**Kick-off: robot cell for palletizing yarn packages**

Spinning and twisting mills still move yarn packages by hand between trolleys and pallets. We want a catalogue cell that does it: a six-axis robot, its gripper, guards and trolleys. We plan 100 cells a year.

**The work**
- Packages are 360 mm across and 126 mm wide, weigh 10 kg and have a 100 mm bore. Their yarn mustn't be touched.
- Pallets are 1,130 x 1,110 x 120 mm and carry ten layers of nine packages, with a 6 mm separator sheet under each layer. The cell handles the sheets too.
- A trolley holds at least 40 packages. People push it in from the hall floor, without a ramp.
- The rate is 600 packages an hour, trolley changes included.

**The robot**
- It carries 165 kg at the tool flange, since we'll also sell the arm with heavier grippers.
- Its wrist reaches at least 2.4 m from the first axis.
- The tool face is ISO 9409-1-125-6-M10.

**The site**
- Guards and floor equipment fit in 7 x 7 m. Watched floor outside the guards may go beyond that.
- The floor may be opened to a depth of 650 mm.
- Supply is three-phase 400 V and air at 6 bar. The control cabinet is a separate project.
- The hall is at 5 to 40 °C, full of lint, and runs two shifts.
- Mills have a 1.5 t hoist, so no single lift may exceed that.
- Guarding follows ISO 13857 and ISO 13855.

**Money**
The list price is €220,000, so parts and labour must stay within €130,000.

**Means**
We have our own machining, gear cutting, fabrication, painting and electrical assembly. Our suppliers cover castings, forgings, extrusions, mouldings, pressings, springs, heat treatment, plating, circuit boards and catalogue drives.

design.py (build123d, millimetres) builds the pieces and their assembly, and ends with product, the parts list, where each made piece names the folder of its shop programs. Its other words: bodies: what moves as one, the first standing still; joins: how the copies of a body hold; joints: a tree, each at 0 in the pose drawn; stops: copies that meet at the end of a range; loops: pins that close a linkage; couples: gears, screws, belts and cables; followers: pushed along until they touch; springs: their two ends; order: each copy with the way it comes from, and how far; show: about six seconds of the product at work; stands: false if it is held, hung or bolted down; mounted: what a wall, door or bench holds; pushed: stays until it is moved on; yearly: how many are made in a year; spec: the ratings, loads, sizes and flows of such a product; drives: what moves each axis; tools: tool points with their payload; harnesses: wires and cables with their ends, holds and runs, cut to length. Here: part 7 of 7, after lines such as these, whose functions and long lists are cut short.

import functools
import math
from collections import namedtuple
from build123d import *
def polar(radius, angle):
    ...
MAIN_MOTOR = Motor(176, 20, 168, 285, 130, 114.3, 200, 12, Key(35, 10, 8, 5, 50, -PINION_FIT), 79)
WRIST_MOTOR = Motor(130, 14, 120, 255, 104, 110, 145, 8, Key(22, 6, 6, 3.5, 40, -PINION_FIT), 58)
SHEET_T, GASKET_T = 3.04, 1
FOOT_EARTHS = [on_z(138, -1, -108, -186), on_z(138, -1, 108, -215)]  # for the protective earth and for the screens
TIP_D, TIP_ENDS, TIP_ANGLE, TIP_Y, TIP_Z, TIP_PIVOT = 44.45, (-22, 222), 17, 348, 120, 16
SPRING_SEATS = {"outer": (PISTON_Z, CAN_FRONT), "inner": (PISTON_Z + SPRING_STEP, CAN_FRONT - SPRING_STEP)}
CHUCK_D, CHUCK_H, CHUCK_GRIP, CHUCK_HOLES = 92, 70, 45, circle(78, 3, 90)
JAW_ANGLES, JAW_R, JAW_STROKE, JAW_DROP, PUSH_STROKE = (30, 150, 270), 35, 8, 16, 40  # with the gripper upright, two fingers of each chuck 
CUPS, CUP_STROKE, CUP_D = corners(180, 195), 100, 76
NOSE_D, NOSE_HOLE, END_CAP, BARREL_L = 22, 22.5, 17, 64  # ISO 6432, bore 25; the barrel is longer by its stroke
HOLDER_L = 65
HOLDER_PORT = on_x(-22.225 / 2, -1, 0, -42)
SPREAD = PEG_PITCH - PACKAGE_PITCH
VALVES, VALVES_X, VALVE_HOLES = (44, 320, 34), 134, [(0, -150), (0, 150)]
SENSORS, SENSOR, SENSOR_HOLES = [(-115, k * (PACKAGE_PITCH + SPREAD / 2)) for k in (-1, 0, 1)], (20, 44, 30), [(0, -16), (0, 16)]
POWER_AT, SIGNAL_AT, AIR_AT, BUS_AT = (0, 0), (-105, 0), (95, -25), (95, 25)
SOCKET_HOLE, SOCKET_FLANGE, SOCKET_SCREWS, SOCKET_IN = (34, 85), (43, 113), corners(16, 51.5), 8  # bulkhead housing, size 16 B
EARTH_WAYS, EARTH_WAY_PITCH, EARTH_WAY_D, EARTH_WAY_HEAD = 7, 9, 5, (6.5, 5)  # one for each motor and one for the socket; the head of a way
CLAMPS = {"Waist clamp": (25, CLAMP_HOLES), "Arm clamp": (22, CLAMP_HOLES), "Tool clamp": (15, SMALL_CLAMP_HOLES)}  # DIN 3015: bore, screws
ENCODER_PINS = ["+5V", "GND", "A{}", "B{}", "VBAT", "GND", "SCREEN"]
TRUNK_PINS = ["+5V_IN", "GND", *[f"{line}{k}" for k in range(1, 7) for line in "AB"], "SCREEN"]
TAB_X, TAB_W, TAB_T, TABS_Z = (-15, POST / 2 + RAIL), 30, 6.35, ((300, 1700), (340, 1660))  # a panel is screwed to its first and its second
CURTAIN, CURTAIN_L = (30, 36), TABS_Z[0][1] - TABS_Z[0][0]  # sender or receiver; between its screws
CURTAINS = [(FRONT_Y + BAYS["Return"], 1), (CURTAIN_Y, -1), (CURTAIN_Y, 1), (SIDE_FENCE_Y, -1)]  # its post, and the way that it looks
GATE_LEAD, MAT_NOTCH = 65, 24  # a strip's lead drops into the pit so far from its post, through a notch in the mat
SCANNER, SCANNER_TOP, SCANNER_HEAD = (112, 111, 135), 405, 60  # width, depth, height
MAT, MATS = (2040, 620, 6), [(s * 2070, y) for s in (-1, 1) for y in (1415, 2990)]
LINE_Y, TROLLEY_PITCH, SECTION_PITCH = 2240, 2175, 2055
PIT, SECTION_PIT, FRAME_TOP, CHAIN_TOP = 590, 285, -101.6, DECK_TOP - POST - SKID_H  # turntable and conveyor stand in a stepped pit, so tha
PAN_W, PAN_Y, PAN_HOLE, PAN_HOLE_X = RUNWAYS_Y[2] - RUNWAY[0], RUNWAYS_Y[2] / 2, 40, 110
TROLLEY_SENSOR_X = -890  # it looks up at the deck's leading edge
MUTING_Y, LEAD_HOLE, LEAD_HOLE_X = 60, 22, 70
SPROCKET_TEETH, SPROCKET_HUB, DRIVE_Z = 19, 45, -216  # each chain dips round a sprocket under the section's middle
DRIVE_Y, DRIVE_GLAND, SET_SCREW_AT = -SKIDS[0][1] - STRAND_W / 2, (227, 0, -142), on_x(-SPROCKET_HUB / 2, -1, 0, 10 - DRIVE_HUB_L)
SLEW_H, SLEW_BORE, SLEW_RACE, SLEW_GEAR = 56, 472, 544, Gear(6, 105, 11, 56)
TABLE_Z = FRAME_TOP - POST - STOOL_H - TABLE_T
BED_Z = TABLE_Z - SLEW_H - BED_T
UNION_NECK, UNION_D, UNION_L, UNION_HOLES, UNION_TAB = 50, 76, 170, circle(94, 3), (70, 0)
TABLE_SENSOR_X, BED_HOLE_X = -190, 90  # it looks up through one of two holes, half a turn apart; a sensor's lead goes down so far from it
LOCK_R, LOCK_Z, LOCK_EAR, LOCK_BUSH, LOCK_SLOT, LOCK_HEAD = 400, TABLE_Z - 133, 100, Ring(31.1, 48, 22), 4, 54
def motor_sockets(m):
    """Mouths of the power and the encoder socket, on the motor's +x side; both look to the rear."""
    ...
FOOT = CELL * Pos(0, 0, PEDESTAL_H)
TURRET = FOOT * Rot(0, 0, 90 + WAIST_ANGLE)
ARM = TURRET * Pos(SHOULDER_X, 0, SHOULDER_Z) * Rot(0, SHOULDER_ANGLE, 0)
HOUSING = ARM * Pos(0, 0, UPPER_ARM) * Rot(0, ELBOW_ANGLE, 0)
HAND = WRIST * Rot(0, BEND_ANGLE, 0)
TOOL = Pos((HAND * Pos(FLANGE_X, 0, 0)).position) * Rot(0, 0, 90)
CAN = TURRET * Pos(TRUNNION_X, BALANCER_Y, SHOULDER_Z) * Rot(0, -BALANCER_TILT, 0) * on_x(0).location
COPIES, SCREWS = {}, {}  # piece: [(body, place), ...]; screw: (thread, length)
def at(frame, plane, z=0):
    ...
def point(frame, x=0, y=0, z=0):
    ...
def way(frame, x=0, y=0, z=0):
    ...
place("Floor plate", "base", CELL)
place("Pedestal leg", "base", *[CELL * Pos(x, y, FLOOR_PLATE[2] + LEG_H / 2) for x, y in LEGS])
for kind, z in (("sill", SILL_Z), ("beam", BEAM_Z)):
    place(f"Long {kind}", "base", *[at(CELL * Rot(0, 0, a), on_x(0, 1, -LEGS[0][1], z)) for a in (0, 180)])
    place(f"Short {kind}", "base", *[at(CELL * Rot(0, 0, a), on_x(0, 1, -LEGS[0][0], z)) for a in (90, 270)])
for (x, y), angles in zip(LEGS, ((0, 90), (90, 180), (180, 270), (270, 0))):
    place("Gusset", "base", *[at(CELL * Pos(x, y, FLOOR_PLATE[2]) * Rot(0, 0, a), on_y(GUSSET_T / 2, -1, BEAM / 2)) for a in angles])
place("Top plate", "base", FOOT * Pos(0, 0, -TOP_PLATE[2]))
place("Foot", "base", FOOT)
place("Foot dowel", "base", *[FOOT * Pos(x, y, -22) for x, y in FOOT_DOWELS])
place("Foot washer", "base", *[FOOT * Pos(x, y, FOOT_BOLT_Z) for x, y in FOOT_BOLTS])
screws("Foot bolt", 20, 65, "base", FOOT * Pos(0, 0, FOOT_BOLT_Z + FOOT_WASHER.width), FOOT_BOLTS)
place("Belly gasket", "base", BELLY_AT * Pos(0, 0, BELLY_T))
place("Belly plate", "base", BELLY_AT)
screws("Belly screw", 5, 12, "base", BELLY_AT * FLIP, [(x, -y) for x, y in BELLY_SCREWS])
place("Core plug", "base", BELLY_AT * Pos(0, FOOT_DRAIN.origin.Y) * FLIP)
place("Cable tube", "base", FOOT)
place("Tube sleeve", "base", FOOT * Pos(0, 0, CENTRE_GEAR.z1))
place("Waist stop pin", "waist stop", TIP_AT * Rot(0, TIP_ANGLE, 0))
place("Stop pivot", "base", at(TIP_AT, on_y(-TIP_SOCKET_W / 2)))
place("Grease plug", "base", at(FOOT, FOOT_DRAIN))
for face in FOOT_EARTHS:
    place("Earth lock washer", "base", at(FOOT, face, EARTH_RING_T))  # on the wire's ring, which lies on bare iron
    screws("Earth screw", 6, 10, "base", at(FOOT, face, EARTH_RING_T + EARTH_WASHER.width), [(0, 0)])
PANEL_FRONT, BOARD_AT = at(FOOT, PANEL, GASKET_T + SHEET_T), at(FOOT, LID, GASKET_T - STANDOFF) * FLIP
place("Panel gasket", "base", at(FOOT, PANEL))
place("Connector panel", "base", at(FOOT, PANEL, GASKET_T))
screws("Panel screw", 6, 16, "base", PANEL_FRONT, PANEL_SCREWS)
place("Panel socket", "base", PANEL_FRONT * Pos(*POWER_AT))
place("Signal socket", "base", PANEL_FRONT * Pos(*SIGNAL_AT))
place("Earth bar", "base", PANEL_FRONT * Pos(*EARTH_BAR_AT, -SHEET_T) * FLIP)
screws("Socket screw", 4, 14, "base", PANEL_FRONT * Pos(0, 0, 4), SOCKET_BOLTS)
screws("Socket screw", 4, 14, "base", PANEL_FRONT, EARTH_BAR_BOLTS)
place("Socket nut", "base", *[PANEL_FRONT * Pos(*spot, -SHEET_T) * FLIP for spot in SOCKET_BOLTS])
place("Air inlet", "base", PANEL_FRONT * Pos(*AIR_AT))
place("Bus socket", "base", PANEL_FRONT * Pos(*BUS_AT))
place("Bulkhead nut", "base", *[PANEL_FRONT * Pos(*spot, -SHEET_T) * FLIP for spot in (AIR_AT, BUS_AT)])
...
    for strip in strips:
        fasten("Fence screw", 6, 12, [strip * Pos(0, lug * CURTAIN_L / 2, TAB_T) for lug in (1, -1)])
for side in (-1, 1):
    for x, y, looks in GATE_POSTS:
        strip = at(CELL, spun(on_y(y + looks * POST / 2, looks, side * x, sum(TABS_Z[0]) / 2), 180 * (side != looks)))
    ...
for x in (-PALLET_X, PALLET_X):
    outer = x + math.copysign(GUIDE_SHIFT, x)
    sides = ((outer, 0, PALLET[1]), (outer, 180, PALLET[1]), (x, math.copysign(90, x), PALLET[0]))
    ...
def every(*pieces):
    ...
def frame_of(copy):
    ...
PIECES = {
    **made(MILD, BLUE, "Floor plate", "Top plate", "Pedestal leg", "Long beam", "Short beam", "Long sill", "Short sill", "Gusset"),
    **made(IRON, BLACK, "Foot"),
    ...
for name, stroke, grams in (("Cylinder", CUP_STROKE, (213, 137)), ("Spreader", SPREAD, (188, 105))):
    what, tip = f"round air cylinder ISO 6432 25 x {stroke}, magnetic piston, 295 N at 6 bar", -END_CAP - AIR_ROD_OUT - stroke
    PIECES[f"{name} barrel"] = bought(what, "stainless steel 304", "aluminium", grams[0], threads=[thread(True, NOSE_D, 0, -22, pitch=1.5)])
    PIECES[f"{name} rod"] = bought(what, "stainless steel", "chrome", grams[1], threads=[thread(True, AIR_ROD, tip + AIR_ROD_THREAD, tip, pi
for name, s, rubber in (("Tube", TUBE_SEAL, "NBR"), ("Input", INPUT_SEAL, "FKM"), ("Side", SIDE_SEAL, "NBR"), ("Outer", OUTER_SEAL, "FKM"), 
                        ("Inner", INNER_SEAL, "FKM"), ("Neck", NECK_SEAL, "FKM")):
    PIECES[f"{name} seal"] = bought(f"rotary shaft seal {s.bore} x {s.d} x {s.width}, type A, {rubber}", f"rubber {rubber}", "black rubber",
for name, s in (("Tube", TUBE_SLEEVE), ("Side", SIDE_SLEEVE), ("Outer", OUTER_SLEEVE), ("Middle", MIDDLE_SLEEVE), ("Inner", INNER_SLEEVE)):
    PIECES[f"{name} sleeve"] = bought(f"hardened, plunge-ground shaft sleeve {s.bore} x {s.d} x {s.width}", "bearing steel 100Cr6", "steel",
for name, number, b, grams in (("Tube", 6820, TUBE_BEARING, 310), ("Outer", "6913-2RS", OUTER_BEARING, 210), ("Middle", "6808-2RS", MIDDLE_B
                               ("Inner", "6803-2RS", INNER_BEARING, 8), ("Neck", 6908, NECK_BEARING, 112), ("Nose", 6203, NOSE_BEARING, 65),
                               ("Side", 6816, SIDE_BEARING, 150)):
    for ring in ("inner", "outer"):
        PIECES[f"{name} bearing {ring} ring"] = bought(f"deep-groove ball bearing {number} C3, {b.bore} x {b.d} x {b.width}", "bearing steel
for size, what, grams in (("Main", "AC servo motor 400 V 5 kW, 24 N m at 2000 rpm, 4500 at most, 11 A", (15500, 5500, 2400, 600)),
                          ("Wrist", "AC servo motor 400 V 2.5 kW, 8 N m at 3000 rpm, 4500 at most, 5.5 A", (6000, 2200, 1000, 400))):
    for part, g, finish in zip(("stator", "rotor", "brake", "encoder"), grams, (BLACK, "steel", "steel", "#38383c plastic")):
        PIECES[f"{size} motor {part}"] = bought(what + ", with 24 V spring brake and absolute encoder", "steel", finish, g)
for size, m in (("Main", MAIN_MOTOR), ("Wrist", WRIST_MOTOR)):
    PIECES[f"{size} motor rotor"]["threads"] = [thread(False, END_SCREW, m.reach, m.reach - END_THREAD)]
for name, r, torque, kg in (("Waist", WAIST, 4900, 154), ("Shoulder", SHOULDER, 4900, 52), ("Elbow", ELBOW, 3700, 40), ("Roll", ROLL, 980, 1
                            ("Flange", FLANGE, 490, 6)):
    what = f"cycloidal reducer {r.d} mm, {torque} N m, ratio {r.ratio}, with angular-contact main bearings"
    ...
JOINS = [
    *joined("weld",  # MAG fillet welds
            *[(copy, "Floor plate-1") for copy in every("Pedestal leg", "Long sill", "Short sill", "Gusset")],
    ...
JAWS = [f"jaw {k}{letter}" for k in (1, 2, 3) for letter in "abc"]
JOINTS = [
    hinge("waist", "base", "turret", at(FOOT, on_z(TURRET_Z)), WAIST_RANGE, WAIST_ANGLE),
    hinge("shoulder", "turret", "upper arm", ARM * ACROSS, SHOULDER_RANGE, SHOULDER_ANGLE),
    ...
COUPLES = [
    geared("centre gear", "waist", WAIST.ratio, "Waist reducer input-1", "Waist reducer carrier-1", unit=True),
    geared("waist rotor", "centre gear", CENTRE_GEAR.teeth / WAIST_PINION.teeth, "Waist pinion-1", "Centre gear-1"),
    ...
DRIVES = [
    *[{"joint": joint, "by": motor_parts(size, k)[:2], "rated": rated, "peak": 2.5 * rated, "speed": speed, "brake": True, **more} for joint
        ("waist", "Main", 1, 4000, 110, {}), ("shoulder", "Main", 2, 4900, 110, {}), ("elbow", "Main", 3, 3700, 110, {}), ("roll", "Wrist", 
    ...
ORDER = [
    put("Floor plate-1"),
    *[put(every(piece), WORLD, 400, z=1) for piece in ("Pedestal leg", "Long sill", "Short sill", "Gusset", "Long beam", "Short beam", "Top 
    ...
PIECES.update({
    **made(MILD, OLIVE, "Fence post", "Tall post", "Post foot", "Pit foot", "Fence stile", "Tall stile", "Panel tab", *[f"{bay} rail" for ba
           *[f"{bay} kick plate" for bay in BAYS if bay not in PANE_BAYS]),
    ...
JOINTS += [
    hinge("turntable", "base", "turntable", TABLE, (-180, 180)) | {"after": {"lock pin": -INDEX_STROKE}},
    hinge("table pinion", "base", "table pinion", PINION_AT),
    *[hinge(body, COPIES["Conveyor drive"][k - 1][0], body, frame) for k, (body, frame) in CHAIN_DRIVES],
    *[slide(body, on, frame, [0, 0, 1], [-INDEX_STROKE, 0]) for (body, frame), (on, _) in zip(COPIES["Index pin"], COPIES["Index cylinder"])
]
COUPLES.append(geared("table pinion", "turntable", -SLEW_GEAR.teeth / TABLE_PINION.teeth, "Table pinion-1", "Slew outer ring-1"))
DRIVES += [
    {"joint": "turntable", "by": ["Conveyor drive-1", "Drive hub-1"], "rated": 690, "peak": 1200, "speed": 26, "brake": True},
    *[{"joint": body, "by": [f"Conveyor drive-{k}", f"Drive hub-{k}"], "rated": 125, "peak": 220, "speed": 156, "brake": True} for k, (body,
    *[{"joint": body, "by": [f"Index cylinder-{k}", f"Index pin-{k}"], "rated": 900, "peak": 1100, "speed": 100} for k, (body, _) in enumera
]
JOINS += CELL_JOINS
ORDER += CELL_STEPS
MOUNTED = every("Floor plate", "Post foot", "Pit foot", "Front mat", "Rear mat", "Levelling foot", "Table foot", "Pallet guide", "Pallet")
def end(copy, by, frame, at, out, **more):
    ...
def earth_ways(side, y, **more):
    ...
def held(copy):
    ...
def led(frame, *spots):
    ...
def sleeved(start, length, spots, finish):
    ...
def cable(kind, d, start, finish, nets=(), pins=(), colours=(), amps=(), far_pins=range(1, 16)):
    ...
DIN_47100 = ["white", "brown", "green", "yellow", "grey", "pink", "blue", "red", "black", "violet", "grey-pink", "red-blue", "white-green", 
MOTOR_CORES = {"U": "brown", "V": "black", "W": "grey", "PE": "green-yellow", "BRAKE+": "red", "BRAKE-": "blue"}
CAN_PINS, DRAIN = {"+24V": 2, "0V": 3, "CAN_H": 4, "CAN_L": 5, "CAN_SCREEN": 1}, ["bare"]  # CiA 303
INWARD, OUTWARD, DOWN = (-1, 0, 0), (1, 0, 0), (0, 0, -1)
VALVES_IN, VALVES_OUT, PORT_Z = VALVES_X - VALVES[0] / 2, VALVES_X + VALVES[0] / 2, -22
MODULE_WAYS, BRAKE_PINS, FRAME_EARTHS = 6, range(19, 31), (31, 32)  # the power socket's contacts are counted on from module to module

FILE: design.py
# The 570 that lie along the waist's axis twist by 316 degrees a metre, so the motors have loose single wires and no cable is over 5.3 thick. They are laid at the waist's zero
ARM_HARNESS = {
    "name": "Arm",
    "after": "@lid",
    "ends": {
        "power": end("Panel socket-1", "lead", PANEL_FRONT, (*POWER_AT, -SOCKET_IN), DOWN, pitch=1),
        "earth": end("Earth screw-1", "ring M6", at(FOOT, FOOT_EARTHS[0]), (0, 0, 0), (0, 1, 0), row=[0, 0, -1]),
        "motor earths": earth_ways(-1, -EARTH_WAY_PITCH / 2, row=way(frame_of("Earth bar-1"), y=1), pitch=EARTH_WAY_PITCH),
        "bar feed": earth_ways(1, (EARTH_WAYS - 1) * EARTH_WAY_PITCH / 2),
        "air": end("Air inlet-1", "fitting", PANEL_FRONT, (*AIR_AT, -14), DOWN),
        "bus": end("Bus socket-1", "lead", PANEL_FRONT, (*BUS_AT, -14), DOWN),
        "tool air": end("Valve terminal-1", "fitting", UNDER, (VALVES_OUT, 20, PORT_Z), OUTWARD),
        "tool bus": end("Valve terminal-1", "M12 5", UNDER, (VALVES_OUT, 42, PORT_Z), OUTWARD, exit=[0, 0, 1]),
    },
    "holds": dict(zip(("foot", "turret", "drum", "arm root", "arm", "elbow", "forearm", "hand", "plate"), map(held, every(*CLAMPS)))),
    "runs": [
        {"via": ["power", 268, "foot"], "cover": "ties"}, ["power", 330, "earth"], ["air", 285, "foot"], ["bus", 280, "foot"],
        {"via": ["motor earths", 305, "foot"], "cover": "ties"}, ["power", 80, "bar feed"],
        sleeved("foot", 905, led(FOOT, (0, -120, 75), (0, -25, 120), (0, 0, 240), (0, 0, 420)), "turret"),
        sleeved("turret", 700, led(TURRET, (50, -30, 850), (230, -130, 885), (385, -100, 865)), "drum"),
        sleeved("drum", 600, led(ARM, (20, 110, 290), (70, 180, 330)), "arm root"),
        sleeved("arm root", 202, [], "arm"),
        sleeved("arm", 880, led(ARM, (-80, 190, 830), (-300, 190, 950), (-310, 200, 1100)), "elbow"),
        sleeved("elbow", 1060, led(HOUSING, (-180, 40, 60), (-130, -140, 240), (20, -175, 330), (200, -150, 410), (340, -30, 350)), "forearm"),
        sleeved("forearm", 1350, led(HOUSING, (580, -60, 330), (700, -330, 240), (880, -400, 260), (1030, -230, 370)), "hand"),
        sleeved("hand", 860, led(HAND, (140, -160, 40), (240, -60, 170), (340, -50, 110), (350, -75, 10)), "plate"),
        ["plate", 500, *led(UNDER, (85, 230, 35), (135, 170, 35), (200, 95, 20), (230, 45, -10)), "tool air"],
        ["plate", 400, *led(UNDER, (65, 225, 70), (110, 160, 110), (170, 60, 90)), "tool bus"],
    ],
    "cables": [
        cable("black PU hose 8x5.5", 8, "air", "tool air"),
        cable("4x0.25 screened twisted-pair robot cable", 5.3, "bus", "tool bus", CAN_PINS, CAN_PINS.values(), DIN_47100[:4] + DRAIN, (0.5, 0.5, 0.05, 0.05, 0), CAN_PINS.values()),
    ],
    "wires": [["PE", f"power.{pin}", f"{to}.1", "2.5 mm2 green-yellow"] for pin, to in zip(FRAME_EARTHS, ("earth", "bar feed"))],
}
MOTOR_LEADS = [  # size, copy, the clamp that they leave, the way that their angled plugs point, lengths: power, encoder, from the board
    ("Main", 1, "turret", None, (325, 250, 190)),
    ("Main", 2, "turret", way(TURRET, -1, 0, 1), (635, 595, 185)),
    ("Main", 3, "elbow", way(HOUSING, x=-1), (315, 290, 180)),
    ("Wrist", 1, "elbow", None, (515, 515, 180)),
    ("Wrist", 2, "elbow", None, (570, 555, 185)),
    ("Wrist", 3, "elbow", None, (420, 440, 190)),
]
for k, (size, copy, hold, leaves, lengths) in enumerate(MOTOR_LEADS, 1):
    stator, (m, mm2, amps) = f"{size} motor stator-{copy}", (MAIN_MOTOR, 2.5, 11) if size == "Main" else (WRIST_MOTOR, 1, 5.5)
    for name, plug, mouth, length in zip((f"motor {k}", f"encoder {k}"), ("M23 6", "M17 7"), motor_sockets(m), lengths):
        ARM_HARNESS["ends"][name] = end(stator, plug, frame_of(stator), mouth, DOWN, keyed=f"insert coded {k}", **({"exit": leaves} if leaves else {}))
        ARM_HARNESS["runs"].append(sleeved(hold, length, [], name) if plug == "M23 6" else [hold, length, name])
    ARM_HARNESS["ends"][f"board {k}"] = {"board": "Encoder board-1", "ref": f"J{k}", "keyed": "numbered sleeve and stepped length"}
    ARM_HARNESS["runs"].append([f"board {k}", lengths[2], "foot"])
    first = MODULE_WAYS * (copy - 1) + (1 if size == "Main" else 4)
    sources = [*[f"power.{first + phase}" for phase in range(3)], f"motor earths.{k}", *[f"power.{pin}" for pin in BRAKE_PINS[2 * k - 2:2 * k]]]
    for pin, ((net, colour), source) in enumerate(zip(MOTOR_CORES.items(), sources), 1):
        size, load = (0.5, 1) if "BRAKE" in net else (mm2, amps * (net != "PE"))
        ARM_HARNESS["wires"].append([net if net == "PE" else f"{net}{k}", source, f"motor {k}.{pin}", f"{size} mm2 {colour} PTFE flex 600 V", load])
    ARM_HARNESS["cables"].append(
        cable("6x0.14 screened twisted-pair robot cable", 5, f"board {k}", f"encoder {k}", [net.format(k) for net in ENCODER_PINS], range(1, 8), DIN_47100[:6] + DRAIN,
              [0.11] * 6 + [0]))


def lead(name, start, finish, length, spots, *kind):
    """A single cable or hose between two units."""
    return {"name": name, "after": "@lid", "ends": {"a": start, "b": finish}, "runs": [["a", length, *spots, "b"]], "cables": [cable(*kind[:2], "a", "b", *kind[2:])]}


HARNESSES = [
    ARM_HARNESS,
    lead("Encoder trunk", end("Signal socket-1", "lead", PANEL_FRONT, (*SIGNAL_AT, -SOCKET_IN), DOWN), {"board": "Encoder board-1", "ref": "J7"}, 175, [],
         "14x0.14 screened twisted-pair cable", 6.6, TRUNK_PINS, range(1, 16), DIN_47100 + DRAIN, [0.7, 0.7] + [0.02] * 12 + [0]),
    {"name": "Screen bond", "after": "@lid", "runs": [["board", 200, "foot"]], "wires": [["SCREEN", "board.1", "foot.1", "AWG22 black"]],
     "ends": {"board": {"board": "Encoder board-1", "ref": "J8"}, "foot": end("Earth screw-2", "ring M6", at(FOOT, FOOT_EARTHS[1]), (0, 0, 0), (0, 1, 0), row=[0, 0, -1])}},
]


GEAR_MOTOR_CABLE = ("6x0.75 screened cable 600 V", 8.4, list(MOTOR_CORES), range(1, 7), MOTOR_CORES.values(), (1.1, 1.1, 1.1, 0, 1, 1))
INDEX_HOSE, UP = ("black PU hose 6x4", 6), (0, 0, 1)


def control_cable(*signals):
    nets = ["+24V", "0V", *signals]
    return f"{len(nets)}x0.25 flex sensor cable", 3 + 0.4 * len(nets), nets, range(1, 6), ("brown", "blue", "black", "white", "grey"), [0.2] * 5


def cell_lead(name, start, finish, length, spots, kind, after):
    HARNESSES.append(lead(name, start, finish, length, spots, *kind) | {"after": after})


def to_cabinet(name, copy, frame, at, out, floor, length, kind, *spots, by="lead", leaves=UP, after="@section 3"):
    """It goes on under the floor."""
    cell_lead(name, end(copy, by, frame, at, out), {"by": "open", "at": point(frame, *floor), "out": list(leaves)}, length, led(frame, *spots), kind, after)


for k, (_, frame) in enumerate(COPIES["Light curtain"], 1):
    low = CURTAINS[(k - 1) // 2][1]
    to_cabinet(f"Light curtain {k}", f"Light curtain-{k}", frame, (0, low * (CURTAIN_L / 2 - 15), 26), (0, low, 0), (0, low * sum(TABS_Z[0]) / 2, 105), 330,
               control_cable(*("OSSD1", "OSSD2") * (low > 0)), after=f"Light curtain-{k}")

for k, (_, frame) in enumerate(COPIES["Muted curtain"], 1):
    low, receiver = -way(frame, y=1)[2], k % 2  # a receiver's lead goes aside, past the conveyor's motor
    to_cabinet(f"Muted curtain {k}", f"Muted curtain-{k}", frame, (0, low * (CURTAIN_L / 2 - 15), 26), (0, low, 0),
               (80 * receiver, low * (sum(TABS_Z[0]) / 2 + SECTION_PIT), GATE_LEAD), 630, control_cable(*("OSSD1", "OSSD2") * receiver), after=f"Muted curtain-{k}")
for k, (_, frame) in enumerate(COPIES["Floor scanner"], 1):
    to_cabinet(f"Floor scanner {k}", f"Floor scanner-{k}", frame, (46, 14, SCANNER_TOP - SCANNER[2] + SCANNER_HEAD), DOWN, (90, 14, 0), 340, control_cable("OSSD1", "OSSD2"),
               after=f"Floor scanner-{k}")
for copy in every("Front mat", "Rear mat"):
    to_cabinet(copy, copy, Pos(frame_of(copy).position), (0, 0, -MAT[2] / 2), DOWN, (0, 0, -60), 58, control_cable("MAT1", "MAT2"), after=copy)
to_cabinet("Table drive", "Conveyor drive-1", frame_of("Conveyor drive-1"), DRIVE_GLAND, INWARD, (113, 0, -PIT - BED_Z), 127, GEAR_MOTOR_CABLE, leaves=way(BED, 1, 0, 1))
for signal_name, (copy, seat) in SENSOR_SEATS.items():
    port = (SENSOR[0] / 2, 0, 22)
    if signal_name.startswith("MUTE"):
        to_cabinet(f"Sensor {signal_name}", copy, seat, port, OUTWARD, (LEAD_HOLE_X, 0, -SECTION_PIT - FRAME_TOP - SHEET_T), 235, control_cable(signal_name), (LEAD_HOLE_X, 0, -12), by="M8 3")
    elif not signal_name.startswith("THERE"):
        to_cabinet(f"Sensor {signal_name}", copy, seat, port, OUTWARD, (BED_HOLE_X, 0, SLEW_H - TABLE_Z - PIT), 262, control_cable(signal_name), (BED_HOLE_X, 0, -12), by="M8 3",
                   after="@table base")
for name, y, plug, length, kind in (("air", 16, "fitting", 210, INDEX_HOSE), ("switch", -16, "M8 3", 200, control_cable("LOCKED"))):
    to_cabinet(f"Lock {name}", "Index cylinder-1", LOCK_AT, (-33, y, 30), INWARD, (-115, y, -PIT - LOCK_Z), length, kind, by=plug, after="@table base")
SENSOR_PORT, OVER_PAN = (TROLLEY_SENSOR_X + SENSOR[0] / 2, PAN_Y, FRAME_TOP + SHEET_T + 22), FRAME_TOP + 25
for k, station in ((2, -1), (4, 1)):
    frame = MIDDLE * Pos(station * SECTION_PITCH, 0)
    to_cabinet(f"Conveyor {k - 1}", f"Conveyor drive-{k}", frame_of(f"Conveyor drive-{k}"), DRIVE_GLAND, INWARD, (150, SECTION_PIT + DRIVE_Z, DRIVE_GLAND[2]), 116, GEAR_MOTOR_CABLE)
    to_cabinet(f"Trolley sensor {k - 1}", SENSOR_SEATS[f"THERE{k - 1}"][0], frame, SENSOR_PORT, OUTWARD, (PAN_HOLE_X + 10, PAN_Y, -SECTION_PIT), 1165, control_cable("THERE"),
               (PAN_HOLE_X - 50, PAN_Y, OVER_PAN), (PAN_HOLE_X, PAN_Y, FRAME_TOP), by="M8 3")
for name, y, by, kind in (("power", 22, "lead", GEAR_MOTOR_CABLE), ("air", 0, "fitting", INDEX_HOSE), ("signals", -22, "lead", control_cable("THERE", "PIN1", "PIN2"))):
    to_cabinet(f"Table {name}", "Union stator-1", TABLE, (0, y, -UNION_L), DOWN, (0, y, -TABLE_Z - PIT), 99, kind, by=by)


def from_union(name, angle, by, finish, length, kind, frame, *spots):
    start = end("Union rotor-1", by, frame, (*polar(UNION_NECK / 2, angle), TABLE_Z + 38), (*polar(1, angle), 0))
    cell_lead(name, start, finish, length, led(frame, *spots), kind, "@section 2")


from_union("Conveyor 2", -70, "lead", end("Conveyor drive-3", "lead", frame_of("Conveyor drive-3"), DRIVE_GLAND, INWARD), 710, GEAR_MOTOR_CABLE, MIDDLE,
           (95, -330, -185), (97, -450, -170), (105, -540, -180))
from_union("Trolley sensor 2", 10, "lead", end(SENSOR_SEATS["THERE2"][0], "M8 3", MIDDLE, SENSOR_PORT, OUTWARD), 1280, control_cable("THERE"), MIDDLE,
           (PAN_HOLE_X, PAN_Y - 30, -170), (PAN_HOLE_X - 8, PAN_Y - 8, FRAME_TOP), (PAN_HOLE_X - 60, PAN_Y, OVER_PAN))
for k, half in enumerate((MIDDLE, MIDDLE * Rot(0, 0, 180)), 1):
    cylinder = f"Index cylinder-{k + 1}"
    for name, angle, y, length, by, plug, kind in (("air", 75, 8, 660, "fitting", "fitting", INDEX_HOSE), ("switch", 42, -8, 620, "lead", "M8 3", control_cable(f"PIN{k}"))):
        from_union(f"Index {k} {name}", angle, by, end(cylinder, plug, frame_of(cylinder), (-33, 2 * y, 30), INWARD, keyed="numbered sleeve"), length, kind, half,
                   (PAN_HOLE_X - 25, PAN_Y + y - 10, -170), (PAN_HOLE_X + 6, PAN_Y + y, FRAME_TOP), (PAN_HOLE_X + 70, PAN_Y + y, OVER_PAN + 12))


def hose(name, port, out, copy, at, side, length, *spots):
    """From a port of the valve terminal to one of this unit, whose place and side are in the unit's own frame."""
    return lead(name, end("Valve terminal-1", "fitting", UNDER, port, out), end(copy, "fitting", frame_of(copy), at, side), length, led(UNDER, *spots), "black PU hose 4x2.5", 4)


def signal(name, port, out, copy, at, side, length, *spots):
    return lead(name, end("Valve terminal-1", "M8 3", UNDER, port, out, keyed="numbered sleeve"), end(copy, "lead", frame_of(copy), at, side), length, led(UNDER, *spots),
                "3x0.14 flex sensor cable", 3, ("+24V", "0V", name), (1, 2, 3), ("brown", "blue", "black"), [0.02] * 3)  # an M8 plug's third contact is marked 4


# Each chuck has a hose for its jaws and one for its spring-returned pusher. The terminal's two blocks serve the two halves of the gripper.
CHUCK_LINES = [(hose, "jaws", (-15, -14), 80, 300), (hose, "pusher", (15, -14), 82, 320), (signal, "switch", (-30, -26), 56, 310)]  # middle chuck: port, length; outer chucks: length
CHUCK_PORT_Z = -12
for line, name, (y, z), length, _ in CHUCK_LINES:
    HARNESSES.append(line(f"Chuck 2 {name}", (VALVES_IN, y, z), INWARD, "Chuck body-2", (math.sqrt((CHUCK_D / 2) ** 2 - y ** 2), y, CHUCK_PORT_Z), OUTWARD, length))
for side, half, chuck, near, far in ((1, 2, 3, 1, 2), (-1, 1, 1, 4, 3)):
    for k, (line, name, _, _, length) in enumerate(CHUCK_LINES):
        x, y = polar(1, 15 * (k - 2))
        HARNESSES.append(line(f"Chuck {chuck} {name}", (VALVES_X + 13 * (k - 1), side * 136, -26), (0, side, 0), f"Chuck body-{chuck}",
                              (x * CHUCK_D / 2, side * y * CHUCK_D / 2, CHUCK_PORT_Z), (x, side * y, 0), length))
    for name, z, y, length in (("in", END_CAP / 2, 125, 215), ("out", BARREL_L + SPREAD - END_CAP / 2, 105, 155)):
        HARNESSES.append(hose(f"Spreader {half} {name}", (VALVES_IN + 10, side * y, -VALVES[2]), DOWN, f"Spreader barrel-{half}", (side * 15, 0, z), (side, 0, 0), length))
    for name, z, y, lengths in (("up", END_CAP / 2, 100, (170, 360)), ("down", BARREL_L + CUP_STROKE - END_CAP / 2, 85, (290, 495))):
        HARNESSES += [
            hose(f"Cup {near} {name}", (VALVES_OUT, side * (y - 20), PORT_Z), OUTWARD, f"Cylinder barrel-{near}", (0, -side * 15, z), (0, -side, 0), lengths[0]),
            hose(f"Cup {far} {name}", (VALVES_IN, side * y, -14), INWARD, f"Cylinder barrel-{far}", (-15, 0, z), INWARD, lengths[1], (-130, side * y, -16))]
    HARNESSES += [
        hose(f"Cup {near} vacuum", (VALVES_OUT - 8, side * 60, -VALVES[2]), DOWN, f"Cup holder-{near}", HOLDER_PORT.origin, INWARD, 220),
        hose(f"Cup {far} vacuum", (VALVES_IN, side * 110, -27), INWARD, f"Cup holder-{far}", HOLDER_PORT.origin, INWARD, 390),
        signal(f"Sensor {chuck}", (VALVES_IN, side * 126, PORT_Z), INWARD, f"Package sensor-{chuck}", (0, -side * SENSOR[0] / 2, PORT_Z), (0, -side, 0), 420,
               (0, side * 113, -22), (-95, side * 170, -26))]
HARNESSES.append(signal("Sensor 2", (VALVES_IN, 62, PORT_Z), INWARD, "Package sensor-2", (SENSOR[0] / 2, 0, PORT_Z), OUTWARD, 225))


def arm_to(*angles, seconds):
    return {"move": dict(zip(("waist", "shoulder", "elbow", "roll", "bend", "flange"), angles)), "seconds": seconds}


def valve(joints, stroke):
    return {"move": dict.fromkeys(joints, stroke), "seconds": 0.35}


CUP_JOINTS, PUSHERS = [f"cup {k}" for k in (1, 2, 3, 4)], [f"pusher {k}" for k in (1, 2, 3)]
OFF_TROLLEY = (-87, -34.7, 29.5, -29.7, -87.6, -47.9)
BEFORE_PEGS, IN_CORES = (-84.57, -19.22, 18.38, -20.58, -90.64, -56.95), (-83.71, -11.96, 11.92, -18.24, -91.14, -59.16)
OVER_PALLET, ON_PALLET = (-150.9, 0.8, -10.8, 0, 10, -150.9), (-150.9, 2.1, -3.6, 0, 1.5, -150.9)
# The gripper stands upright at a trolley and takes half a column at a time, so that it clears the deck by 100 at the lowest pegs
SHOW = [
    {"move": {**dict.fromkeys(CUP_JOINTS, CUP_STROKE), **dict.fromkeys(HALVES, SPREAD)}, "seconds": 0.35},  # cups off the sheet, chucks to the pegs' pitch
    arm_to(0, -8, -4, 0, 12, 0, seconds=0.3),
    arm_to(*OFF_TROLLEY, seconds=1.1),
    arm_to(*BEFORE_PEGS, seconds=0.3),
    arm_to(*IN_CORES, seconds=0.3),
    valve(JAWS, 4.5),  # the fingers spread in the three cores
    arm_to(*BEFORE_PEGS, seconds=0.3),
    arm_to(*OFF_TROLLEY, seconds=0.3),
    arm_to(-100, -28, 8, 0, 0, -60, seconds=1),
    arm_to(*OVER_PALLET, seconds=0.7),
    valve(HALVES, 0),  # back to the pallet's pitch
    arm_to(*ON_PALLET, seconds=0.3),
    valve(JAWS, 0),
    {"move": {**arm_to(*OVER_PALLET, seconds=0)["move"], **dict.fromkeys(PUSHERS, PUSH_STROKE)}, "seconds": 0.4},  # the rings strip the packages as the gripper rises
    arm_to(-195.5, 12.4, -20, 0, 7.6, -195.5, seconds=0.7),  # on to the stack of sheets
]

BODIES = {}
for piece, copies in COPIES.items():
    for k, (body, _) in enumerate(copies, 1):
        BODIES.setdefault(body, []).append(f"{piece}-{k}")

product = {
    "name": "Six-axis package palletizing robot in its cell",
    "yearly": 100,
    "pieces": PIECES,
    "bodies": BODIES,
    "joins": JOINS,
    "joints": JOINTS,
    "stops": [{"joint": "waist stop", "at": angle, "between": ["Waist stop pin-1", "Foot-1"]} for angle in (-2 * TIP_ANGLE, 0)],
    "loops": [{"between": ["balancer rod", "upper arm"], "at": point(EYE), "axis": way(EYE, z=1)}],
    "couples": COUPLES,
    "followers": [{"joint": "waist stop", "between": ["Waist stop pin-1", "Turret-1"], "pushed": True}],
    "springs": [{"copy": f"{kind.title()} spring-1", "from": ["balancer", point(CAN, z=front)], "to": ["balancer rod", point(CAN, z=back)]}
                for kind, (back, front) in SPRING_SEATS.items()],
    "drives": DRIVES,
    "tools": [{"on": "Tool flange-1", "at": point(TOOL), "payload_kg": 165}],
    "harnesses": HARNESSES,
    "order": ORDER,
    "show": SHOW,
    "stands": False,
    "mounted": MOUNTED,
    "spec": {
        "grams": 1000 * (1170 + 750 + 35 + 1530),
        "volts": 400,
        "mates": [["Tool flange-1", "PCD 125"]],
        "loads": [{"on": "Tool flange-1", "newtons": 1620, "way": [0, 0, -1], "at": point(TOOL)}, {"on": "Peg-1", "newtons": 200, "way": [0, 0, -1]}],
        "flows": [{"of": "air", "bar": 0.7, "in": point(frame_of("Cup holder-1"), z=-HOLDER_L - 20), "out": point(at(frame_of("Cup holder-1"), HOLDER_PORT, -2)), "bore": 2.5}],  # suction
    },
}
